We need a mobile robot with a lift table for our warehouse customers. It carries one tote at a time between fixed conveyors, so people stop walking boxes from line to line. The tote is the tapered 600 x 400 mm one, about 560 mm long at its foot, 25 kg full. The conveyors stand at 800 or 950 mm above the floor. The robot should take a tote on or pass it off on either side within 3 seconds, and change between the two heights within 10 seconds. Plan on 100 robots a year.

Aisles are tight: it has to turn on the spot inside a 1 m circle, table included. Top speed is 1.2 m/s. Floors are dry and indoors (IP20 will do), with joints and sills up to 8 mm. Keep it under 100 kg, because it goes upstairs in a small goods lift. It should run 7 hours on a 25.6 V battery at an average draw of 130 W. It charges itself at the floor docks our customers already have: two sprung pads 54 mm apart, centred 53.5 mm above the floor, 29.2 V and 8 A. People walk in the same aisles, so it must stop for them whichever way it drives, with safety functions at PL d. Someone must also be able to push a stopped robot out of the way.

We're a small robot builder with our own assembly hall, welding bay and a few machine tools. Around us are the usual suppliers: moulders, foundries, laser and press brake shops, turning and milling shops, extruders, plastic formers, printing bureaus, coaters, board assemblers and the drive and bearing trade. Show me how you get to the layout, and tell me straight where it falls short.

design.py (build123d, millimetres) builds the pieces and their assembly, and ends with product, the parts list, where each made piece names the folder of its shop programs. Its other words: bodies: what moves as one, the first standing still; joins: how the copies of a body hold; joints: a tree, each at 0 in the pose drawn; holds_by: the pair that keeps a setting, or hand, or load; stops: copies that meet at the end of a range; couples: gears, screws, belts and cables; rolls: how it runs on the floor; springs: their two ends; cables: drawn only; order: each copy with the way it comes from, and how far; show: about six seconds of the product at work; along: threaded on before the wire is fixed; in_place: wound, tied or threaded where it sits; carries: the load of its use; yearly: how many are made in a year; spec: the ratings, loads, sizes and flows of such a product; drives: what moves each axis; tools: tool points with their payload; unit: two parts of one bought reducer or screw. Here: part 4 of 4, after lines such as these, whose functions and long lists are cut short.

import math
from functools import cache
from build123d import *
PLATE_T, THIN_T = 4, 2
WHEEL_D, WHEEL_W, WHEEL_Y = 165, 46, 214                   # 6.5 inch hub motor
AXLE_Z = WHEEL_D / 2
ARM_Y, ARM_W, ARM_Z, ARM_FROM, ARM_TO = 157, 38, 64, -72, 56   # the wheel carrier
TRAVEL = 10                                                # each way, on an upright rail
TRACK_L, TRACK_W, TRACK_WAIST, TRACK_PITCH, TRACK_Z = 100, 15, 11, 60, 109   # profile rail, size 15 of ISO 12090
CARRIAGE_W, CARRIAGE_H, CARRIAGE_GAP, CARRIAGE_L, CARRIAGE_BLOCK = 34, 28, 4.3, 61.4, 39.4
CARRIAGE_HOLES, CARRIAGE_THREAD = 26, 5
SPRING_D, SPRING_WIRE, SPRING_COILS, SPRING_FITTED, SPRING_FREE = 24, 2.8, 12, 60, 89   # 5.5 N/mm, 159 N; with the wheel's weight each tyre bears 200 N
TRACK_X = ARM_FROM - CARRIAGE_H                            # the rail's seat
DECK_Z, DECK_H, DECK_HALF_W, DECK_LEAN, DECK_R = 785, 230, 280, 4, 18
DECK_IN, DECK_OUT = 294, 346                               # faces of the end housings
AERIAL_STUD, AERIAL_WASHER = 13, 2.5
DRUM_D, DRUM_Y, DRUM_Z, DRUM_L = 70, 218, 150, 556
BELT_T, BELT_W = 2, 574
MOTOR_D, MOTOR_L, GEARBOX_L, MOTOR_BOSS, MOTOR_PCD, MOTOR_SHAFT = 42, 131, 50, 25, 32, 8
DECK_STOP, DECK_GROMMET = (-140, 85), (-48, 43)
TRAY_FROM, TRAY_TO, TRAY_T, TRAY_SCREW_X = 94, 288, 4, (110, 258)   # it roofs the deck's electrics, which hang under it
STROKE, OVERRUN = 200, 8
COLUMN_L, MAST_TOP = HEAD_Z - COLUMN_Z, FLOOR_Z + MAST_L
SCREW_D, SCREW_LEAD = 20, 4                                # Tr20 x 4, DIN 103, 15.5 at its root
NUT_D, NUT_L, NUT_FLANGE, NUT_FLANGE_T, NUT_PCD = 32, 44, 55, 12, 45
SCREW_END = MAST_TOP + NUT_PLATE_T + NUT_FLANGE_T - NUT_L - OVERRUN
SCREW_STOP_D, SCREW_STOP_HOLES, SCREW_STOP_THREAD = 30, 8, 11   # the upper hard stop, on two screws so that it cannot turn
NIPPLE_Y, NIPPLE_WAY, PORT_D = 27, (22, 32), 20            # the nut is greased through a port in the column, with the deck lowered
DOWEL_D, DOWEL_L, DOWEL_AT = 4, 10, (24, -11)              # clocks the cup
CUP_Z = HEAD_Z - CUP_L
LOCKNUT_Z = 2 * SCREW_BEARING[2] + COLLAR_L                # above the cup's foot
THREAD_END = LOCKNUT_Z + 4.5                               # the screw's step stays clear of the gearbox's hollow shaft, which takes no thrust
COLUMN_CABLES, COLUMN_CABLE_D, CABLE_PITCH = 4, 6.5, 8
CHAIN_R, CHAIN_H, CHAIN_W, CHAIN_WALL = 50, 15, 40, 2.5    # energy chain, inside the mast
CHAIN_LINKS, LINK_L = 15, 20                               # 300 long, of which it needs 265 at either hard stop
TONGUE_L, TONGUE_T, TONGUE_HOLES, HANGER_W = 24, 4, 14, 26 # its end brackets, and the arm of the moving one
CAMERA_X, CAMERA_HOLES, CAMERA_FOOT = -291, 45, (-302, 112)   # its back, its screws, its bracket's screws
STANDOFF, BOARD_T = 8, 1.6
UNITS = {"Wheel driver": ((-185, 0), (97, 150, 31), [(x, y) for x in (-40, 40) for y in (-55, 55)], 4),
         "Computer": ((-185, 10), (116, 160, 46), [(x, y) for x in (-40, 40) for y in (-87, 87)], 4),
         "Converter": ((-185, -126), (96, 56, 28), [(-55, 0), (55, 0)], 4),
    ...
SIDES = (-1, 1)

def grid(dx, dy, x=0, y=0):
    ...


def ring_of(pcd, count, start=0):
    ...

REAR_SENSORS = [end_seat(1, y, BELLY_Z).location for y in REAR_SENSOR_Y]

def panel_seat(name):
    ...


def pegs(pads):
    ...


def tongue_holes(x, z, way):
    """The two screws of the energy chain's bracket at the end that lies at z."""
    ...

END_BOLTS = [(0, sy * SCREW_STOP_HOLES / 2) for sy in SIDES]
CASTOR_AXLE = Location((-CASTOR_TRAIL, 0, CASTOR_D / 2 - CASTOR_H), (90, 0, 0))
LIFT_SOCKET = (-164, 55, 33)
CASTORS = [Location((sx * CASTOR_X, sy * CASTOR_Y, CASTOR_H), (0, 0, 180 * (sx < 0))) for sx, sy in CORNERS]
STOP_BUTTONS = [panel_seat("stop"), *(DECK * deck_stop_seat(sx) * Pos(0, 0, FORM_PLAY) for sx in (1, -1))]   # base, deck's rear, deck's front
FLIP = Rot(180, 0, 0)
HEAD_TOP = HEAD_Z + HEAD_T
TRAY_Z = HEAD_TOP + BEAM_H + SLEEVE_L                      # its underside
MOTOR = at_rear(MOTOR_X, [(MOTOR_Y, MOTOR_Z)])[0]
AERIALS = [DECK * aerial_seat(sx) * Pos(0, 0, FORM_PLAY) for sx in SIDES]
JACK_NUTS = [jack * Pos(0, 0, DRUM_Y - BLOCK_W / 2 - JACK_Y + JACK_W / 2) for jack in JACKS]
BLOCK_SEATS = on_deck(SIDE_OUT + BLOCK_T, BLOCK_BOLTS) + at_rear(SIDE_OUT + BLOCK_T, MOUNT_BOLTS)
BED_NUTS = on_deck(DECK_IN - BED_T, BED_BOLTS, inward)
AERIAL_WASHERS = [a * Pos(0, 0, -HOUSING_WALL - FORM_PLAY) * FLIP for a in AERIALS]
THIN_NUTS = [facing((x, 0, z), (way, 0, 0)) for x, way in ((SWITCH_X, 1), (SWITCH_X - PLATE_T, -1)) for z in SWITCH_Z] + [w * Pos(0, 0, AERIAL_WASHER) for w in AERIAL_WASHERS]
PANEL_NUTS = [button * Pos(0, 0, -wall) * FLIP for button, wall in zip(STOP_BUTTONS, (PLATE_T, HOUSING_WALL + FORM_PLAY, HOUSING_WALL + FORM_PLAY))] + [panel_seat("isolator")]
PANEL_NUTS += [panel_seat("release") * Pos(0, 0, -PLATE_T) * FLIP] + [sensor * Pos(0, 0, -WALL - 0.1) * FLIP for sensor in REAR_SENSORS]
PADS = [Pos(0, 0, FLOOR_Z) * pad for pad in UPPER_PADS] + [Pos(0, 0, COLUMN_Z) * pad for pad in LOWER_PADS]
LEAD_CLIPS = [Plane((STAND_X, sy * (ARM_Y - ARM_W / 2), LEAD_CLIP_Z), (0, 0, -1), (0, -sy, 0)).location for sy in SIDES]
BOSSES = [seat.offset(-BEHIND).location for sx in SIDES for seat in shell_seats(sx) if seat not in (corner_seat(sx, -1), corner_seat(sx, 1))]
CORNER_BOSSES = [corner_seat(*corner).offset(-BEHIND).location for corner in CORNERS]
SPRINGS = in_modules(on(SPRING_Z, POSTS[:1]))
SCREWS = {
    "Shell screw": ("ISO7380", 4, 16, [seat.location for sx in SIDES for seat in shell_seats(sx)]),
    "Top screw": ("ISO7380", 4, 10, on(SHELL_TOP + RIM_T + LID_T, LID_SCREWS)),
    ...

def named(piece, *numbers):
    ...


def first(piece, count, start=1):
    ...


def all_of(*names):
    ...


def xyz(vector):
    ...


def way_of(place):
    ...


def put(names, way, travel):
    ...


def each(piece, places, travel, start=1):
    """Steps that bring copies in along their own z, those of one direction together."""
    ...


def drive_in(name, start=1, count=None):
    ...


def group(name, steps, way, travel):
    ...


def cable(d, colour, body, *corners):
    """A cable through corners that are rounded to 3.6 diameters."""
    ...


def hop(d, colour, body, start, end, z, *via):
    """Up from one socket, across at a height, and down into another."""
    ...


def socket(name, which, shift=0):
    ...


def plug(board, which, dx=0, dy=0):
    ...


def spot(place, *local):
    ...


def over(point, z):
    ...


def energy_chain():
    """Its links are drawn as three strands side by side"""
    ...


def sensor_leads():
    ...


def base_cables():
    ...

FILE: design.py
def deck_cables():
    low, stops, motor = TRAY_Z - 48, [spot(STOP_BUTTONS[1], 5 * s, -14, -47) for s in SIDES], spot(MOTOR, 0, -8, -MOTOR_L - 4)
    conveyor, loop, lift = socket("Deck driver", "conveyor"), socket("Terminal block", "stop"), spot(Pos(0, 0, HEAD_TOP), *LIFT_SOCKET)
    return [
        hop(COLUMN_CABLE_D, "black", "lift", socket("Terminal block", "driver"), socket("Deck driver", "supply"), low - 4),
        hop(3, "yellow", "lift", socket("Terminal block", "torque off"), socket("Deck driver", "torque off"), low - 16),
        hop(3, "grey", "lift", socket("Terminal block", "limits"), socket("Deck driver", "limits"), low + 6),
        hop(3.5, "black", "lift", socket("Terminal block", "board"), plug("deck", "supply"), low + 10),
        hop(4, "grey", "lift", socket("Terminal block", "radio"), socket("Radio", "supply"), low - 6),
        hop(3.5, "grey", "lift", plug("deck", "bus"), socket("Deck driver", "bus"), low - 12),
        *[cable(d, "black", "lift", over(lift, z), (lift[0], 74, z), (TRAY_FROM, 74, z), over(socket("Deck driver", which), z), socket("Deck driver", which))
          for d, which, z in ((5, "lift", low), (3.5, "brake", low + 7))],
        cable(4.5, "black", "lift", conveyor, over(conveyor, low - 8), (72, 46, low - 8), (72, 58, motor[2] + 6), (72, *motor[1:]), motor),
        *[cable(2.5, "yellow", "lift", (x, *loop[1:]), (x, loop[1], low + 14), (x - 26, -60, low + 14), (x - 26, -70, stop[2]), (x - 26, *stop[1:]), stop) for stop, x in zip(stops, (loop[0] - 3, loop[0] + 3))],
        # The front stop button's leads pass over the lift's gearbox to the terminal block's side
        *[cable(2.5, "yellow", "lift", (UNITS["Terminal block"][0][0] - 9, 2.5 * s - 22, TRAY_Z - 10), (10 - 3 * s, 2.5 * s - 22, TRAY_Z - 10),
                (10 - 3 * s, DECK_STOP[0] + 5 * s, TRAY_Z - 10), spot(STOP_BUTTONS[2], 5 * s, 8, -47)) for s in SIDES],
        *sensor_leads()]


X, Y, Z, BACK_X, BACK_Y, BACK_Z = (1, 0, 0), (0, 1, 0), (0, 0, 1), (-1, 0, 0), (0, -1, 0), (0, 0, -1)


def wheel_module_steps(n):
    out = (0, SIDES[n - 1], 0)
    arm = [put(f"Wheel carrier-{n}", Z, 0), put(f"Wheel carriage-{n}", BACK_X, 10), *drive_in("Carriage screw", 4 * n - 3, 4),
           put([f"Hub motor stator-{n}", f"Hub motor rotor-{n}", f"Tyre-{n}"], Z, 30), put(f"Axle clamp-{n}", Z, 20), *drive_in("Clamp screw", 4 * n - 3, 4)]
    steps = [put(f"Wheel bracket-{n}", Z, 0), put(first("Base clinch nut", 6, 11 + 6 * n), Z, 6), put(f"Rail stand-{n}", Z, 10), *drive_in("Stand screw", 2 * n - 1, 2),
             put(f"Wheel rail-{n}", X, 10), *drive_in("Track screw", 2 * n - 1, 2), put([f"Guide shaft-{n}", f"Stop post-{n}"], Z, 10), *drive_in("Shaft screw", 3 * n - 2, 2),
             put(f"Stop ring-{2 * n - 1}", Z, 65), *group(f"arm {n}", arm, Z, 110), put(f"Stop ring-{2 * n}", Z, 10), put(f"Spring-{n}", Z, 65),  # the carriage slides off its arbor onto the rail
             put(first("Post cap", 2, 2 * n - 1), Z, 10), *drive_in("Shaft screw", 3 * n, 1), *drive_in("Spring screw", n, 1), *each("Lead clip", LEAD_CLIPS[n - 1:n], 10, n), *drive_in("Clip screw", n, 1)]
    return [{"group": f"wheel module {n}", "steps": steps}, {"put": [f"@wheel module {n}"], "path": [[0, 0, 30], [0, 150 * out[1], 0]]}, *drive_in("Module screw", 6 * n - 5, 6)]


FRONT_BOSSES = sum(boss.position.X < 0 for boss in BOSSES)


def boss_steps(sx):
    return [put(f"{piece}-{n}", way_of(boss * FLIP), 6) for piece, bosses in (("Shell boss", BOSSES), ("Corner boss", CORNER_BOSSES)) for n, boss in enumerate(bosses, 1) if sx * boss.position.X > 0]


def spindle_steps():
    """Nut plate, screw, bearings and the energy chain's moving end go into the mast as one."""
    cup = [put("Bearing cup-1", Z, 0), put("Dowel-1", Z, 8), *[put([f"Screw bearing inner-{n}", f"Screw bearing outer-{n}"], BACK_Z, 25) for n in (2, 1)], put("Bearing cover-1", BACK_Z, 10), *drive_in("Cover screw")]
    return [put("Nut plate-1", Z, 0), *group("screw", [put(["Lead screw-1", "Lead nut-1"], Z, 0), put("Grease nipple-1", Y, 8), put("Screw stop-1", BACK_Z, 6), *drive_in("End screw")], Z, 70),
            *drive_in("Lead nut screw"), put("Thrust collar-1", Z, 90), *group("cup", cup, Z, 100), put("Thrust collar-2", Z, 60), put("Locknut-1", Z, 55), put("Key-1", X, 5),
            put("Chain bracket-1", X, 20), *drive_in("Chain screw", 1, 2)]


def side_frame_steps(n):
    out, back = (SIDES[n - 1], 0, 0), (-SIDES[n - 1], 0, 0)
    return [put(("Front side frame-1", "Rear side frame-1")[n - 1], Z, 0), put(first("Frame clinch nut", 2 + 2 * n, 4 * n - 3), back, 5), put(f"Grommet-{n + 3}", out, 10),
            put(f"Sensor rail-{n}", out, 30), *drive_in("Rail foot screw", 4 * n - 3, 4), put(f"Guide strip-{n}", back, 10), *drive_in("Rail screw", 4 * n - 3, 4),
            put(first(("Light sender", "Light receiver")[n - 1], 3), out, 10), *drive_in("Sensor screw", 6 * n - 5, 6),
            put(first("Jack block", 2, 2 * n - 1), out, 30), *drive_in("Jack block screw", 4 * n - 3, 4)]


def drum_steps(n):
    return [put(f"Drum tube-{n}", Z, 0), put(f"Drum hub-{n}", BACK_X, 32), put(f"Drum hub-{n + 2}", X, 32), put(f"Stub axle-{n}", BACK_X, 30), put(("Stub axle-3", "Drive axle-1")[n - 1], X, 30),
            *[put([f"Drum bearing inner-{k}", f"Drum bearing outer-{k}"], way, 45) for k, way in ((n, BACK_X), (n + 2, X))]]


def bearing_steps(n):
    out = SIDES[n > 2]
    return group(f"block {n}", [put(f"Bearing block-{n}", Z, 0), put(f"Bearing shim-{n - 2}" if n > 2 else f"Wave washer-{n}", (-out, 0, 0), 12)], (out, 0, 0), 45)


def from_behind(names, place, travel):
    """Down from above, then forward onto the back of a panel."""
    return {"put": names, "path": [xyz(Plane(place).z_dir * -travel), [0, 0, 100]]}


def stop_button_steps(n):
    place = STOP_BUTTONS[n - 1]
    return [put([f"Stop button body-{n}", f"Stop button head-{n}"], way_of(place), 25), from_behind([f"Panel nut-{n}"], place, 80), from_behind([f"Stop button contacts-{n}"], place, 70)]


def housing_steps(n):
    steps = [put(("Front housing-1", "Rear housing-1")[n - 1], Z, 0), *each("Aerial", AERIALS[n - 1:n], 30, n),
             *each("Aerial washer", AERIAL_WASHERS[n - 1:n], 12, n), *each("Thin nut", THIN_NUTS[3 + n:4 + n], 10, 4 + n)]
    return group(f"housing {n}", steps + stop_button_steps(4 - n), (SIDES[n - 1], 0, 0), 60)


def control(name, kind, body, place, travel):
    return {"name": name, "type": kind, "on": body, "moves": name, "at": xyz(place.position), "axis": xyz(-Plane(place).z_dir), "range": [0, travel]}


def made(material, finish):
    return {"material": material, "finish": finish}


def bought(name, material, finish, grams, *threads, **more):
    return {"bought": name, "material": material, "finish": finish, "grams": grams, **({"threads": list(threads)} if threads else {}), **more}


def thread(male, d, pitch, start, end):
    return {"male": male, "d": d, "pitch": pitch, "from": xyz(start), "to": xyz(end)}


FRAME_STEEL = made("mild steel S235", "#6a6e72 paint")
ZINC_STEEL = made("mild steel S235", "zinc steel")
WHITE_ABS = made("ABS", "#e6e6ea paint")
WHITE_SHEET = made("aluminium 5052-H32", "#e6e6ea paint")
MACHINED = made("aluminium 6061-T6", "aluminium")
MADE = {
    **dict.fromkeys(["Floor plate", "Runner", "Cross tube", "Castor bridge", "Corner lug", "Post", "Lift stop", "Switch strip", "Scanner shelf", "Scanner roof", "Rear shelf", "Top frame", "Battery rail"], FRAME_STEEL),
    **dict.fromkeys(["Wheel bracket", "Axle clamp", "Post cap", "Battery strap", "Screw stop", "Switch flag", "Bearing cover"], ZINC_STEEL),
    **dict.fromkeys(["Front shell", "Rear shell", "Top rim", "Front housing", "Rear housing"], WHITE_ABS),
    **dict.fromkeys(["Slot liner", "Fascia", "Fascia rib", "Front side frame", "Rear side frame", "Guide strip"], WHITE_SHEET),
    **dict.fromkeys(["Wheel carrier", "Rail stand", "Nut plate", "Head plate", "Bearing cup", "Deck beam", "Drum tube", "Drum hub", "Bearing block", "Motor mount", "Jack block"], MACHINED),
    **dict.fromkeys(["Camera bracket", "Sensor rail", "Slider bed", "Deck tray", "Nip guard"], made("aluminium 5052-H32", "aluminium")),
    **dict.fromkeys(["Stub axle", "Drive axle", "Guide shaft", "Stop post", "Thrust collar"], made("steel C45", "blackened steel")),
    **dict.fromkeys(["Power board", "IO board"], made("FR4", "green")),
    "Top plate": made("aluminium 5052-H32", "#6a6e72 paint"),
    "Column": made("aluminium 6063-T6", "#9a9a9c paint"),
    "Mast": made("aluminium 6063-T6", "aluminium"),
    "Slide pad": made("acetal (POM)", "white plastic"),
    "Contact block": made("acetal (POM)", "black plastic"),
    "Charging contact": made("brass C360", "nickel"),
    "Camera window": made("acrylic", "#45443a plastic"),
    "Slide sheet": made("HDPE", "white plastic"),
    "Battery cushion": made("foam", "black foam"),
    "Wiper": made("felt", "black felt"),
    "Stop ring": made("rubber NBR", "black rubber"),
    **dict.fromkeys(["Shell boss", "Corner boss"], made("ABS", "white plastic")),
    "Spring": made("spring steel", "blackened steel"),
}
HUB_MOTOR = "brushless hub motor 6.5 inch, 24 V 200 W, 6 N m, with Hall sensors, 4096-count encoder and spring brake of 6 N m"
CASTOR = "swivel castor, top plate 60 x 60, 50 x 20 polyurethane, 50 kg"
PROFILE_RAIL = f"profile rail and carriage 15, standard, {TRACK_L} long, 11.4 kN"
ENERGY_CHAIN = f"energy chain, {CHAIN_LINKS} links of {LINK_L}, 10 x 35 inside, bend radius {CHAIN_R}, with two end brackets"
LEAD_SCREW = "lead screw Tr20 x 4 with flanged bronze nut and grease way, ends machined"
LIFT_MOTOR = "worm gear motor 24 V 100 W, 10 to 1, 300 rpm, 2.3 N m, hollow shaft 10, with encoder and spring brake"
CONVEYOR_MOTOR = "planetary gear motor 42 mm, 24 V, 110 rpm, 2.7 N m, encoder"
STOP_BUTTON = "emergency stop button 22 mm, 40 mm head, twist release, 2 NC"
START_BUTTON = "panel push button 22 mm, momentary, flush, 5 A"
ISOLATOR = "battery isolator switch 32 V 80 A, 22 mm panel hole"
RELEASE = "panel selector switch 22 mm, 2 positions, maintained, 1 NO + 1 NC"
DARK_SCREWS = ("Shell screw", "Housing screw", "Rail screw", "Liner screw")
SIDE_NAMES = ("left", "right")

product = {
    "name": "Warehouse mobile robot with lift table",
    "yearly": 100,
    "pieces": {
        **{name: {"folder": name.lower().replace(" ", "_"), **entry} for name, entry in MADE.items()},
        **{name: {"bought": f"{standard} M{d}x{length}", "finish": "blackened steel" if name in DARK_SCREWS else "zinc steel"} for name, (standard, d, length, _) in SCREWS.items()},
        "Battery stop": {"folder": "lift_stop", **FRAME_STEEL},
        "Nut": {"bought": "ISO4032 M6"},
        "Thin nut": {"bought": "ISO4035 M12x1"},
        "Lug nut": {"bought": "ISO4035 M6"},  # the lead's ring lug lies under it, not drawn
        "Washer": {"bought": "ISO7089 M6"},
        "Aerial washer": {"bought": "ISO7089 M12"},
        "Base clinch nut": {"bought": "CLINCH M6"},
        "Frame clinch nut": {"bought": "CLINCH M6"},
        "Bed clinch nut": {"bought": "CLINCH M5"},
        "Gland": {"bought": "GLAND M12"},
        "Dowel": {"bought": f"ISO2338 {DOWEL_D}x{DOWEL_L}"},
        "Drum bearing inner": {"bought": "BEARING 6002"},
        "Drum bearing outer": {"bought": "BEARING 6002"},
        "Screw bearing inner": bought("angular contact ball bearing 7201, 12 x 32 x 10", "bearing steel", "ground steel", 12),
        "Screw bearing outer": bought("angular contact ball bearing 7201, 12 x 32 x 10", "bearing steel", "ground steel", 25),
        "Locknut": bought("bearing locknut KM1, M12 x 1, self-locking", "steel", "blackened steel", 7, thread(False, 12, 1, (0, 0, 0), (0, 0, 4))),
        "Key": bought("parallel key DIN 6885 A 3 x 3 x 25", "steel C45", "steel", 2),
        "Wheel rail": bought(PROFILE_RAIL, "bearing steel", "ground steel", 145),
        "Wheel carriage": bought(PROFILE_RAIL, "bearing steel", "ground steel", 180,
                                 *(thread(False, 4, 0.7, (*p, CARRIAGE_H), (*p, CARRIAGE_H - CARRIAGE_THREAD)) for p in grid(CARRIAGE_HOLES, CARRIAGE_HOLES))),
        "Wave washer": bought("wave spring washer for a 32 mm bearing, 31.6 x 26.4 x 0.4, 3 high when free, 50 N", "spring steel", "bright steel", 0.74, flexible=True),
        "Bearing shim": bought("shim ring 22 x 32 x 1.5, steel, DIN 988", "steel", "steel", 5),
        "Grease nipple": bought("grease nipple M6, DIN 71412 A, straight", "zinc steel", "zinc steel", 3.1, thread(True, 6, 1, (0, 0, -5.5), (0, 0, 0))),
        "Port plug": bought("nylon hole plug 20 mm, flat head 24, 4 mm panel", "PA6", "grey plastic", 1.4, flexible=True),
        "Energy chain": bought(ENERGY_CHAIN, "PA6-GF30", "black plastic", 5),  # the link that is drawn
        "Chain bracket": bought(ENERGY_CHAIN, "PA6-GF30", "black plastic", 12,
                                *(thread(False, 4, 0.7, seat.position, (seat * Pos(0, 0, -TONGUE_T)).position) for seat in tongue_holes(-CHAIN_H / 2, 0, -1))),
        "Standoff": bought("male-female hexagon standoff M3 x 8 + 6, 5.5 across flats, brass", "brass", "brass", 1.7, thread(True, 3, 0.5, (0, 0, 0), (0, 0, -6)), thread(False, 3, 0.5, (0, 0, STANDOFF), (0, 0, STANDOFF - 6))),
        "Rivet nut": bought("blind rivet nut M4, flat head, sheet 0.5-3, steel", "zinc steel", "zinc steel", 1.3, thread(False, 4, 0.7, (0, 0, -5.5), (0, 0, -10))),
        "Sleeve": bought("aluminium round spacer M4 x 35, plain, outside 8", "aluminium", "aluminium", 3.4),
        "Pad shim": bought("shim ring 8 x 14 x 0.5, steel, DIN 988", "steel", "steel", 0.4),
        "Lead clip": bought("nylon P-clip 7 mm, 10 wide, M4, black", "pa6", "black plastic", 0.7, flexible=True),
        "Grommet": bought("nylon snap bushing for a 20 mm hole, 4 mm panel", "PA6", "black plastic", 1, flexible=True),
        "Castor plate": bought(CASTOR, "zinc steel", "zinc steel", 86),
        "Castor fork": bought(CASTOR, "zinc steel", "zinc steel", 93),
        "Castor wheel": bought(CASTOR, "polyurethane", "#5c5c58 plastic", 33),
        "Hub motor stator": bought(HUB_MOTOR, "steel and copper", "steel", 1700),
        "Hub motor rotor": bought(HUB_MOTOR, "aluminium and magnets", "#3c3c3a paint", 1150),
        "Tyre": bought(HUB_MOTOR, "polyurethane", "#62625c rubber", 400),

        "Lead screw": bought(LEAD_SCREW, "steel C45", "steel", 600, thread(True, 12, 1, (0, 0, LOCKNUT_Z - 2), (0, 0, THREAD_END)),
                             *(thread(False, 4, 0.7, (*p, SCREW_END - CUP_Z), (*p, SCREW_END - CUP_Z + SCREW_STOP_THREAD)) for p in END_BOLTS)),
        "Lead nut": bought(LEAD_SCREW, "bronze", "bronze", 330, thread(False, 6, 1, (0, NIPPLE_Y, NUT_FLANGE_T / 2), (0, NIPPLE_Y - 8, NUT_FLANGE_T / 2))),
        "Lift motor": bought(LIFT_MOTOR, "aluminium and steel", "#303236 paint", 2100),
        "Lift motor output": bought(LIFT_MOTOR, "bronze and steel", "bronze", 250),
        "Conveyor motor": bought(CONVEYOR_MOTOR, "zinc steel", "grey zinc steel", 352),
        "Conveyor gearbox": bought(CONVEYOR_MOTOR, "steel and zinc", "steel", 350, *(thread(False, 4, 0.7, (*p, 0), (*p, -8)) for p in ring_of(MOTOR_PCD, 4, 45))),
        "Conveyor motor shaft": bought(CONVEYOR_MOTOR, "steel C45", "steel", 12),
        "Motor pulley": bought("timing pulley HTD 5M, 20 teeth, 9 mm belt, bore 8", "aluminium 6061", "aluminium", 35, thread(False, 4, 0.7, (4, 0, 4), (11.5, 0, 4))),
        "Drum pulley": bought("timing pulley HTD 5M, 30 teeth, 9 mm belt, bore 12", "aluminium 6061", "aluminium", 72, thread(False, 5, 0.8, (6, 0, 4), (15, 0, 4))),
        "Toothed belt": bought("timing belt round-tooth 5 mm, 9 wide, endless, 350 long, 70 teeth", "rubber", "black rubber", 12, flexible=True),
        "Conveyor belt": bought("endless conveyor belt, PVC on two plies of fabric, 2 x 574, 1087 long inside before it is stretched, two guide strips K6", "rubber", "#6e7074 rubber", 1550),
        "Battery": bought("lithium iron phosphate battery 25.6 V 40 Ah, with protection board, thermistors, 60 A fuse, a charge socket fused at 15 A and a charge gauge on CAN", "steel case", "#24466e paint", 11000),
        "Battery plug": bought("keyed two-pole power plug 60 A, crimp contacts for 10 mm2", "PC", "red plastic", 35),
        "Charge plug": bought("keyed two-pole latching plug 20 A", "PA6", "black plastic", 6),
        "Gauge plug": bought("keyed three-pole latching signal plug", "PA6", "grey plastic", 3),
        "Scanner": bought("safety laser scanner, PL d, 24 V 4 W, class 1, protective fields to 3 m, two OSSD outputs, Ethernet", "aluminium and plastic", "black plastic", 800),
        "Rear sensor": bought("ultrasonic safety sensor M22, PL d, 24 V 1 W, 2 m, cone of 35 degrees, two OSSD outputs, synchronised in a cascade", "plastic", "black plastic", 35, thread(True, 22, 1.5, (0, 0, 0), (0, 0, -34))),
        "Camera": bought("stereo depth camera, USB 3, 5 V 3 W", "aluminium", "dark grey paint", 75, *(thread(False, 3, 0.5, (s * CAMERA_HOLES / 2, 0, 0), (s * CAMERA_HOLES / 2, 0, 6)) for s in SIDES)),
        "Computer": bought("fanless computer 9 to 36 V 25 W, with CAN, Ethernet and inertial sensor", "aluminium", "black paint", 1100),
        "Wheel driver": bought("two-axis hub motor servo driver 20 to 50 V, 15 A and 30 A peak an axis, CAN, 24 V logic supply, safe torque off, encoder and Hall lines looped through, brake chopper", "aluminium", "black paint", 450,
                               *(thread(False, 4, 0.7, (*p, 0), (*p, 8)) for p in UNITS["Wheel driver"][2])),
        "Deck driver": bought("two-axis dc servo driver 12 to 48 V, 15 A an axis, CAN, logic supply, safe torque off, encoder and limit inputs, brake output", "aluminium", "black paint", 110),
        "Safety relay": bought("programmable two-channel safety relay, PL d, 24 V 3 W, speed and direction monitor with two encoder inputs, safe outputs of 2 A, manual reset", "plastic", "yellow plastic", 260),
        "Converter": bought("dc-dc converter, 18 to 36 V in, 24 V 4 A out", "aluminium", "grey paint", 240),
        "Brake resistor": bought("wire-wound resistor 4.7 ohm 50 W, aluminium housed", "aluminium", "aluminium", 30),
        "Contactor": bought("dc contactor 80 A, coil 24 V 3 W, with mirror contact", "plastic", "grey plastic", 190),
        "Radio": bought("Wi-Fi client bridge 9 to 36 V 4 W, two aerial sockets", "aluminium", "grey paint", 180),
        "Terminal block": bought("spring terminal block, 24 ways, 20 A", "plastic", "grey plastic", 48),
        "Aerial": bought("Wi-Fi stub aerial 24 x 26, M12 stud", "plastic", "white plastic", 25, thread(True, 12, 1, (0, 0, 0), (0, 0, -AERIAL_STUD))),
        "Light sender": bought("through-beam light barrier 24 V 0.4 W, sender", "plastic", "#6e2010 plastic", 12),
        "Light receiver": bought("through-beam light barrier 24 V 0.4 W, receiver", "plastic", "#6e2010 plastic", 12),
        "Limit switch": bought("inductive proximity switch M12, 24 V, 4 mm, NC", "brass", "nickel", 25, thread(True, 12, 1, (0, 0, 0), (0, 0, -42))),
        "Stop button body": bought(STOP_BUTTON, "pa6", "yellow plastic", 14, thread(True, 22, 1.5, (0, 0, -13), (0, 0, -2))),
        "Stop button head": bought(STOP_BUTTON, "pa6", "red plastic", 14),
        "Stop button contacts": bought(STOP_BUTTON, "pa6", "grey plastic", 28),
        "Panel nut": bought("panel nut M22 x 1.5", "pa6", "grey plastic", 4, thread(False, 22, 1.5, (0, 0, 0), (0, 0, 6))),
        "Start button body": bought(START_BUTTON, "stainless steel 304", "stainless steel", 29, thread(True, 22, 1, (0, 0, 0), (0, 0, -16))),
        "Start button": bought(START_BUTTON, "stainless steel 304", "stainless steel", 5),
        "Start button nut": bought(START_BUTTON, "nickel brass", "nickel", 5, thread(False, 22, 1, (0, 0, -2), (0, 0, -5))),
        "Brake release body": bought(RELEASE, "pa6", "black plastic", 12, thread(True, 22, 1.5, (0, 0, -2), (0, 0, -16))),
        "Brake release handle": bought(RELEASE, "pa6", "black plastic", 7),
        "Brake release contacts": bought(RELEASE, "pa6", "grey plastic", 31),
        "Isolator": bought(ISOLATOR, "pa6", "black plastic", 120, thread(True, 22, 1.5, (0, 0, -PLATE_T), (0, 0, 12))),
        "Isolator shaft": bought(ISOLATOR, "steel", "zinc steel", 8),
        "Isolator knob": bought("push-on wing knob 42 mm for a 5 mm square shaft", "pa6", "red plastic", 10),
    },
    "bodies": {
        "base": ["Floor plate-1"],
        **{f"{side} carrier": [f"Wheel carrier-{n}", f"Axle clamp-{n}", f"Hub motor stator-{n}", f"Wheel carriage-{n}", *first("Carriage screw", 4, 4 * n - 3), *first("Clamp screw", 4, 4 * n - 3)] for n, side in enumerate(SIDE_NAMES, 1)},
        **{f"{side} wheel": [f"Hub motor rotor-{n}", f"Tyre-{n}"] for n, side in enumerate(SIDE_NAMES, 1)},
        **{f"castor fork {n}": [f"Castor fork-{n}"] for n in range(1, 5)},
        **{f"castor wheel {n}": [f"Castor wheel-{n}"] for n in range(1, 5)},
        "lift": ["Column-1", *first("Slide pad", 4, 9), *first("Pad shim", 8, 17), "Switch flag-1", "Head plate-1", "Bearing cup-1", "Bearing cover-1", *first("Screw bearing outer", 2), *first("Gland", COLUMN_CABLES), "Lift motor-1",
                 "Port plug-1", "Dowel-1", "Chain bracket-1", *first("Chain screw", 2), *first("Guide strip", 2), *first("Wave washer", 2), *first("Bearing shim", 2), *first("Sleeve", 4),
                 *first("Deck beam", 2), "Front side frame-1", "Rear side frame-1", *first("Frame clinch nut", 10), *named("Grommet", 4, 5), *first("Sensor rail", 2),
                 *first("Light sender", 3), *first("Light receiver", 3), "Slider bed-1", "Slide sheet-1", *first("Bed clinch nut", 6), *first("Drum bearing outer", 4), *first("Bearing block", 4),
                 *first("Jack block", 4), *first("Washer", 14), *first("Nut", 4, 3), "Conveyor belt-1", "Motor mount-1", "Conveyor gearbox-1", "Conveyor motor-1", "Toothed belt-1",
                 "Deck tray-1", "Deck driver-1", "Radio-1", "Terminal block-1", "IO board-2", *first("Standoff", 4, 9), *first("Board screw", 4, 9),
                 *first("Nip guard", 2), *first("Fascia", 2), *first("Fascia rib", 4), "Front housing-1", "Rear housing-1", *first("Aerial", 2), *first("Aerial washer", 2), *named("Thin nut", 5, 6),
                 *named("Stop button body", 2, 3), *named("Stop button contacts", 2, 3), *named("Panel nut", 2, 3),
                 *all_of("Cover screw", "Cup screw", "Column screw", "Flag screw", "Gearbox screw", "Deck screw", "Beam screw", "Bed screw", "Slide screw", "Rail screw", "Rail foot screw", "Sensor screw", "Jack block screw",
                         "Jack screw", "Block screw", "Guard screw", "Motor screw", "Tray screw", "Deck unit screw", "Rib screw", "Pan screw", "Housing screw")],
        "lift screw": ["Lead screw-1", "Screw stop-1", *all_of("End screw"), *first("Screw bearing inner", 2), *first("Thrust collar", 2), "Locknut-1", "Key-1", "Lift motor output-1"],
        "idler drum": ["Drum tube-1", *named("Drum hub", 1, 3), *named("Stub axle", 1, 3), *named("Drum bearing inner", 1, 3)],
        "drive drum": ["Drum tube-2", *named("Drum hub", 2, 4), "Stub axle-2", "Drive axle-1", *named("Drum bearing inner", 2, 4), "Drum pulley-1", "Drum set screw-1"],
        "conveyor rotor": ["Conveyor motor shaft-1", "Motor pulley-1", "Motor set screw-1"],
        "isolator": ["Isolator shaft-1", "Isolator knob-1"],
        "brake release": ["Brake release handle-1"],
        "start": ["Start button-1"],
        "base stop": ["Stop button head-1"],
        "deck stop": ["Stop button head-2"],
        "front stop": ["Stop button head-3"],
    },
    "joins": [
        # The frame is MIG welded in a jig, where its tabs are then set to the jig's stops and drilled; the fascias' ribs are TIG welded from inside.
        *[["Floor plate-1", copy, "weld"] for copy in first("Runner", 2) + first("Cross tube", 2) + first("Castor bridge", 4) + first("Lift stop", 2)],
        *[[f"Cross tube-{a}", f"Runner-{b}", "weld"] for a in (1, 2) for b in (1, 2)],
        *[[f"Post-{n}", copy, "weld"] for n in range(1, 5) for copy in [f"Castor bridge-{n}", "Top frame-1", *(["Scanner shelf-1", "Scanner roof-1"] if n < 3 else ["Rear shelf-1"])]],
        *[[f"Corner lug-{n}", f"Castor bridge-{n}", "weld"] for n in range(1, 5)],
        *[pair for n in (1, 2) for pair in ([f"Battery rail-{n}", f"Runner-{n}", "weld"], [f"Battery stop-{n}", "Cross tube-2", "weld"])],
        ["Switch strip-1", "Floor plate-1", "weld"], ["Switch strip-1", "Top frame-1", "weld"],
        *[[f"Fascia rib-{n}", f"Fascia-{(n + 1) // 2}", "weld"] for n in range(1, 5)],
        ["Camera window-1", "Front shell-1", "glue"],
        *[[f"Shell boss-{n}", "Front shell-1" if n <= FRONT_BOSSES else "Rear shell-1", "glue"] for n in range(1, len(BOSSES) + 1)],  # methacrylate
        *[[f"Corner boss-{n}", "Front shell-1" if n < 3 else "Rear shell-1", "glue"] for n in range(1, 5)],
        *[[plug, "Battery-1", "press"] for plug in ("Battery plug-1", "Charge plug-1", "Gauge plug-1")],  # pushed onto sprung contacts; these and the latches are not drawn
        *[[f"Battery cushion-{n}", "Battery strap-1", "glue"] for n in (1, 2)],
        ["Isolator knob-1", "Isolator shaft-1", "press"],  # a push-on knob; its spring insert is not drawn
        *[[f"Rivet nut-{n}", f"Post-{n}", "crimp"] for n in range(1, 5)],  # set with a riveter; the collar that it folds is not drawn
        *[[f"Base clinch nut-{n}", f"Castor bridge-{(n + 3) // 4}" if n < 17 else f"Wheel bracket-{(n - 11) // 6}", "press"] for n in range(1, 29)],
        ["Dowel-1", "Bearing cup-1", "press"], ["Port plug-1", "Column-1", "snap"],
        *[[f"Grommet-{n}", panel, "snap"] for n, panel in enumerate(["Rear shelf-1"] * 3 + ["Front side frame-1", "Rear side frame-1"], 1)],
        *[[f"Stop ring-{n}", f"Stop post-{(n + 1) // 2}", "press"] for n in range(1, 5)],
        *[[f"Slide pad-{n}", "Mast-1" if n < 9 else "Column-1", "press"] for n in range(1, 13)],  # for fitting only: the other tube shuts each pad in
        *[[f"Frame clinch nut-{n}", "Front side frame-1" if n < 5 else "Rear side frame-1", "press"] for n in range(1, 11)],
        *[[f"Bed clinch nut-{n}", "Slider bed-1", "press"] for n in range(1, 7)],
        *[[f"Drum hub-{n}", copy, "press"] for n, axle in enumerate(first("Stub axle", 3) + ["Drive axle-1"], 1) for copy in (f"Drum tube-{2 - n % 2}", axle)],
        *[[f"Drum bearing inner-{n}", axle, "press"] for n, axle in enumerate(first("Stub axle", 3) + ["Drive axle-1"], 1)],
    ],
    "joints": [
        *[{"name": f"{side} suspension", "type": "slide", "on": "base", "moves": f"{side} carrier", "at": [TRACK_X + TRACK_W / 2, sy * ARM_Y, TRACK_Z], "axis": Z, "range": [-TRAVEL, TRAVEL]} for side, sy in zip(SIDE_NAMES, SIDES)],
        *[{"name": f"{side} wheel", "type": "hinge", "on": f"{side} carrier", "moves": f"{side} wheel", "at": [0, sy * WHEEL_Y, AXLE_Z], "axis": BACK_Y} for side, sy in zip(SIDE_NAMES, SIDES)],
        *[{"name": f"castor swivel {n}", "type": "hinge", "on": "base", "moves": f"castor fork {n}", "at": xyz(castor.position), "axis": Z} for n, castor in enumerate(CASTORS, 1)],
        *[{"name": f"castor wheel {n}", "type": "hinge", "on": f"castor fork {n}", "moves": f"castor wheel {n}", "at": xyz((castor * CASTOR_AXLE).position), "axis": BACK_Y} for n, castor in enumerate(CASTORS, 1)],
        {"name": "lift", "type": "slide", "on": "base", "moves": "lift", "at": [0, 0, MAST_TOP], "axis": Z, "range": [-STROKE - OVERRUN, OVERRUN]},
        {"name": "lift screw", "type": "hinge", "on": "lift", "moves": "lift screw", "at": [0, 0, CUP_Z], "axis": Z},
        {"name": "conveyor", "type": "hinge", "on": "lift", "moves": "drive drum", "at": [0, DRUM_Y, DECK_Z + DRUM_Z], "axis": X},
        {"name": "idler", "type": "hinge", "on": "lift", "moves": "idler drum", "at": [0, -DRUM_Y, DECK_Z + DRUM_Z], "axis": X},
        {"name": "conveyor rotor", "type": "hinge", "on": "lift", "moves": "conveyor rotor", "at": xyz(MOTOR.position), "axis": X},
        {**control("isolator", "hinge", "base", panel_seat("isolator"), 90), "holds_by": ["Isolator-1", "Isolator shaft-1"]},
        {**control("brake release", "hinge", "base", panel_seat("release"), 90), "holds_by": ["Brake release body-1", "Brake release handle-1"]},
        control("start", "slide", "base", panel_seat("start"), 3),
        control("base stop", "slide", "base", STOP_BUTTONS[0], 5),
        control("deck stop", "slide", "lift", STOP_BUTTONS[1], 5),
        control("front stop", "slide", "lift", STOP_BUTTONS[2], 5),
    ],
    "stops": [
        *[{"joint": f"{side} suspension", "at": at, "between": pair} for n, side in enumerate(SIDE_NAMES, 1)
          for at, pair in ((-TRAVEL, [f"Wheel carrier-{n}", f"Stop ring-{2 * n - 1}"]), (TRAVEL, [f"Wheel carrier-{n}", f"Stop ring-{2 * n}"]))],
        {"joint": "lift", "at": -STROKE - OVERRUN, "between": ["Column-1", "Lift stop-1"]},
        {"joint": "lift", "at": OVERRUN, "between": ["Screw stop-1", "Lead nut-1"]},
    ],
    "couples": [
        {"follows": "lift screw", "drive": "lift", "ratio": 360 / SCREW_LEAD, "between": ["Lead screw-1", "Lead nut-1"], "unit": True},
        {"follows": "idler", "drive": "conveyor", "between": ["Drum tube-1", "Drum tube-2"], "belt": "Conveyor belt-1"},
        {"follows": "conveyor rotor", "drive": "conveyor", "between": ["Motor pulley-1", "Drum pulley-1"], "belt": "Toothed belt-1"},
    ],
    "springs": [{"copy": f"Spring-{n}", "from": [f"{SIDE_NAMES[n - 1]} carrier", xyz(place.position)], "to": ["base", xyz(spot(place, 0, 0, SPRING_FITTED))]} for n, place in enumerate(SPRINGS, 1)],
    "rolls": {"along": BACK_X, "wheels": [[f"{side} wheel", f"Tyre-{n}"] for n, side in enumerate(SIDE_NAMES, 1)] + [[f"castor wheel {n}", f"Castor wheel-{n}"] for n in range(1, 5)]},
    "drives": [
        *[{"joint": f"{side} wheel", "by": [f"Hub motor stator-{n}", f"Hub motor rotor-{n}"], "rated": 6, "peak": 15, "speed": 834, "brake": True} for n, side in enumerate(SIDE_NAMES, 1)],
        {"joint": "lift", "by": ["Lift motor-1", "Lift motor output-1"], "rated": 1000, "peak": 1500, "speed": 20, "brake": True},
        {"joint": "conveyor", "by": ["Conveyor gearbox-1", "Conveyor motor shaft-1"], "rated": 3.9, "peak": 6, "speed": 440, "brake": False},
    ],
    # The guides take a tapered 600 x 400 tote, 560 or less at its foot; a straight-walled one does not enter.
    "tools": [{"on": "Slide sheet-1", "at": [0, 0, DECK_Z + DRUM_Z + DRUM_D / 2 + BELT_T], "payload_kg": 25}],
    "carries": [{"on": ["Slide sheet-1"], "newtons": 250}],  # through the belt
    # Leads end in keyed plugs, or in lugs and ferrules at isolator, contactors, buttons and charging contacts; looms are tied to the frame and to the chain's arm. Only the battery's plugs are drawn
    # Four chain cables feed the deck: black, 2 x 1.5 mm2, for the motor rail alone; grey, 6 x 0.34 mm2, for 24 V, CAN and limit switches; yellow, 8 x 0.25 mm2, for stop loop,
    # torque off and lift brake; green for Ethernet. Each stop button's lead has two cores; the deck's two buttons are in series at the terminal block
    # Rails
    #   Battery, 25.6 V 40 Ah, 56 A peak, fused at 60 A in the pack -> isolator. Every lead that only this fuse guards is 10 mm2; all loads' returns meet at the power board's minus terminal.
    #   Motor rail, 25.6 V, 51 A peak: isolator -> contactor 2 -> contactor 1 -> wheel driver (42 A), and -> power board, 10 A fuse -> deck driver (8.3 A).
    #     Contactor 2 closes first. From behind it, a fuse and a force-guided relay charge the drivers' capacitors through 10 ohm for half a second; then contactor 1 closes.
    #   Steady rail, 25.6 V, 5 A: isolator -> power board, 15 A fuse -> fuses for computer (3 A), converter (7.5 A) and brake release (2 A).
    #   24 V, 3.3 A: converter -> power board -> fuses for safety relay, scanner, rear sensors, coils and brakes (3 A), base IO board (2 A), deck logic and limit switches (2 A),
    #     and the wheel driver's logic with its encoders (2 A). The camera draws on the computer's USB; each IO board makes its own 5 V.
    #   Charging, 29.2 V 8 A: contacts -> 10 A fuse -> blocking diodes -> the pack's own charge socket, 2 x 1.5 mm2. With the isolator off the pack charges and every rail is dead.
    #     The contacts are never live from the pack. An input of the base IO board sees the dock's voltage; the pack's gauge reports on CAN, and the robot docks at 10 %.
    # Loads
    #   Hub motors, their Hall sensors and encoders: wheel driver, one lead through each axle, limited to 21 A each; its chopper spends what the pack cannot take in the brake resistor.
    #     Its ramps are 0.5 m/s2 up and 1 m/s2 down; the peak torque is for sills, at 0.25 m/s. The robot travels only with the deck down.
    #   Wheel brakes: a safe output of the safety relay, or the brake release switch, through diodes on the power board and on through the motors' leads. The switch also bars the drives.
    #   Lift motor (5.5 A) and conveyor motor (2.8 A), with their encoders: deck driver. The limit switches go to its inputs, 6 before the hard stops.
    #   Lift brake: its plus from a safe output of the safety relay, its minus through the deck driver. Light barriers: inputs of the deck IO board. Aerials: radio, on Ethernet.
    #   CAN bus, 500 kbit/s: each IO board terminates one end with 120 ohm; any terminator in a bought unit stays off.
    # Safety relay
    #   It compares each wheel's encoder with its Hall sensors, both looped through the wheel driver, picks the scanner's field by speed and direction, and holds reverse to 0.3 m/s.
    #   In reverse, four level sensors watch the whole width to 0.5 m, down to the floor. The inner two are muted only for the last creep onto the dock, at 0.05 m/s.
    #   A scanner's or rear sensor's trip: a watched ramp to standstill, then both drivers' torque off and all three brakes on. The contactors stay closed.
    #   A stop button, overspeed or a missed ramp: torque off, brakes on and both contactors open. In either stop both drivers' logic stays on 24 V and keeps counting.
    #   It tells the base IO board, which sounds the buzzer, and resets by the start button only if the mirror contacts of both contactors and of the precharge relay have closed.
    "cables": base_cables() + energy_chain() + deck_cables(),
    "order": [
        put("Floor plate-1", Z, 0), put(first("Runner", 2), Z, 30), put(first("Cross tube", 2), Z, 30), put(first("Lift stop", 2), Z, 20), put(first("Battery rail", 2) + first("Battery stop", 2), Z, 30),
        *[step for n in range(1, 5) for step in group(f"bridge {n}", [put(f"Castor bridge-{n}", Z, 0), put(first("Base clinch nut", 4, 4 * n - 3), Z, 6)], Z, 30)], put(first("Corner lug", 4), Z, 30),
        put(first("Post", 4), Z, 30), put("Switch strip-1", Z, 30), put(["Scanner shelf-1", "Rear shelf-1"], Z, 170), put("Scanner roof-1", Z, 110), put("Top frame-1", Z, 30),
        *[put([f"Castor plate-{n}", f"Castor fork-{n}", f"Castor wheel-{n}"], BACK_Z, 40) for n in range(1, 5)], *drive_in("Castor screw"),
        *wheel_module_steps(1), *wheel_module_steps(2),
        put(first("Rivet nut", 2), BACK_X, 12), put(first("Rivet nut", 2, 3), X, 12), put("Slot liner-1", BACK_X, 190), *drive_in("Liner screw"),
        {"put": ["Scanner-1"], "path": [[0, 0, -45], [-130, 0, 0]]}, *drive_in("Scanner screw"),
        *group("camera", [put("Camera bracket-1", Z, 0), put("Camera-1", BACK_X, 10), *drive_in("Camera screw")], BACK_X, 60), *drive_in("Bracket screw"),
        {"put": ["Wheel driver-1"], "path": [[0, 0, 5], [-200, 0, 0]]}, *drive_in("Driver screw"),
        *group("dock", [put("Contact block-1", Z, 0), put(first("Charging contact", 2), X, 40), put(first("Nut", 2), BACK_X, 12), put(first("Lug nut", 2), BACK_X, 8)], X, 40), *drive_in("Dock screw"),
        put("Battery-1", X, 250), *group("strap", [put("Battery strap-1", Z, 0), put(first("Battery cushion", 2), BACK_X, 10)], X, 110), *drive_in("Strap screw"),
        put(first("Grommet", 3), Z, 10),
        from_behind(["Isolator-1", "Isolator shaft-1"], panel_seat("isolator"), 100), *each("Panel nut", PANEL_NUTS[3:4], 26, 4), *each("Isolator knob", [panel_seat("isolator")], 14),
        put(["Brake release body-1", "Brake release handle-1"], way_of(panel_seat("release")), 25),
        from_behind(["Panel nut-5"], panel_seat("release"), 80), from_behind(["Brake release contacts-1"], panel_seat("release"), 70),
        put(["Start button body-1", "Start button-1"], way_of(panel_seat("start")), 45), from_behind(["Start button nut-1"], panel_seat("start"), 80), *stop_button_steps(1),
        put(first("Standoff", 8), Z, 8), put(["Power board-1", "IO board-1", "Safety relay-1", *first("Contactor", 2)], Z, 140), *drive_in("Board screw", 1, 8),
        put(["Computer-1", "Converter-1", "Brake resistor-1"], Z, 100), *drive_in("Unit screw"),
        put(first("Limit switch", 2), X, 35), *each("Thin nut", THIN_NUTS[:4], 28),
        *group("mast", [put("Mast-1", Z, 0), *each("Pad shim", pegs(PADS[:8]), 6), *each("Slide pad", PADS[:8], 6), put(["Chain bracket-2", "Energy chain-1"], Z, 200), *drive_in("Chain screw", 3),
                        *group("spindle", spindle_steps(), Z, 110), *drive_in("Nut plate screw")], Z, 330), *drive_in("Mast screw"),
        *group("column", [put("Column-1", Z, 0), *each("Pad shim", pegs(PADS[8:]), 6, 17), *each("Slide pad", PADS[8:], 6, 9)], Z, 600),
        put("Switch flag-1", BACK_Y, 80), *drive_in("Flag screw"),
        put(["Charge plug-1", "Gauge plug-1"], BACK_Y, 30), put("Battery plug-1", BACK_Y, 30),
        *group("front shell", [put("Front shell-1", Z, 0), *boss_steps(-1), put("Camera window-1", X, 10)], BACK_X, 340),
        *group("rear shell", [put("Rear shell-1", Z, 0), *boss_steps(1), *each("Rear sensor", REAR_SENSORS, 50), *each("Panel nut", PANEL_NUTS[5:], 45, 6)], X, 360),
        *drive_in("Shell screw"),
        put("Top rim-1", Z, 480), put("Wiper-1", Z, 480), put("Top plate-1", Z, 480), *drive_in("Top screw"), put("Port plug-1", Y, 10),
        put("Head plate-1", Z, 60), put(first("Washer", 4, 11), Z, 5), *drive_in("Column screw"), *drive_in("Cup screw"), put(first("Gland", COLUMN_CABLES), Z, 10), put(["Lift motor-1", "Lift motor output-1"], Z, 50), *drive_in("Gearbox screw"),
        *group("deck", [
            *side_frame_steps(1), put(first("Deck beam", 2), X, 10), *drive_in("Beam screw", 1, 4),
            put(first("Sleeve", 4), Z, 10),
            *group("tray", [put("Deck tray-1", Z, 0), put(first("Standoff", 4, 9), BACK_Z, 8), put(["IO board-2", "Deck driver-1", "Radio-1", "Terminal block-1"], BACK_Z, 10),
                            *drive_in("Board screw", 9), *drive_in("Deck unit screw")], Z, 40),
            *drive_in("Tray screw"),
            *group("bed", [put("Slider bed-1", Z, 0), *each("Bed clinch nut", BED_NUTS, 5), put("Slide sheet-1", Z, 10), *drive_in("Slide screw")], X, 10), *drive_in("Bed screw", 1, 3),
            *group("idler", drum_steps(1), X, 30), *group("drum", drum_steps(2), X, 30),
            {"put": ["Conveyor belt-1"], "in_place": "threaded"},  # slipped on endwise while both drums lie in against the bed
            *bearing_steps(1), *bearing_steps(2),
            *group("rear frame", side_frame_steps(2), X, 60), *drive_in("Beam screw", 5), *drive_in("Bed screw", 4), *bearing_steps(3), *bearing_steps(4),
            *group("conveyor motor", [put("Motor mount-1", Z, 0), put(["Conveyor gearbox-1", "Conveyor motor-1", "Conveyor motor shaft-1"], BACK_X, 40), *drive_in("Motor screw")], X, 140),
            *each("Washer", BLOCK_SEATS, 5), *drive_in("Block screw"), *[step for n in range(4) for step in each("Nut", JACK_NUTS[n:n + 1], 8, n + 3) + drive_in("Jack screw", n + 1, 1)],
            put("Nip guard-1", BACK_Y, 40), put("Nip guard-2", Y, 40), *drive_in("Guard screw"),
            put(["Motor pulley-1", "Drum pulley-1"], X, 25), *drive_in("Motor set screw"), *drive_in("Drum set screw"),
            {"put": ["Toothed belt-1"], "in_place": "wound"}], Z, 100),  # it goes on together with its pulleys
        *drive_in("Deck screw"),
        *[step for n in (1, 2) for step in group(f"fascia {n}", [put(f"Fascia-{n}", Z, 0), put(first("Fascia rib", 2, 2 * n - 1), (0, -SIDES[n - 1], 1), 20)], (0, SIDES[n - 1], 0), 290)],
        *drive_in("Rib screw"), *drive_in("Pan screw"), *housing_steps(1), *housing_steps(2), *drive_in("Housing screw"),
    ],
    "show": [{"move": {"roll": 500}, "seconds": 1.3}, {"move": {"lift": -STROKE}, "seconds": 1.3}, {"move": {"conveyor": 900}, "seconds": 1.3, "steady": True},
             {"move": {"lift": 0}, "seconds": 1.3}, {"move": {"roll": 0}, "seconds": 1.3}],
    "spec": {"grams": 80000, "size": [2 * DECK_OUT + 26, 557, DECK_Z + DECK_H + 8], "volts": 25.6, "watts": 130, "run_hours": 7, "ip": 20},
}
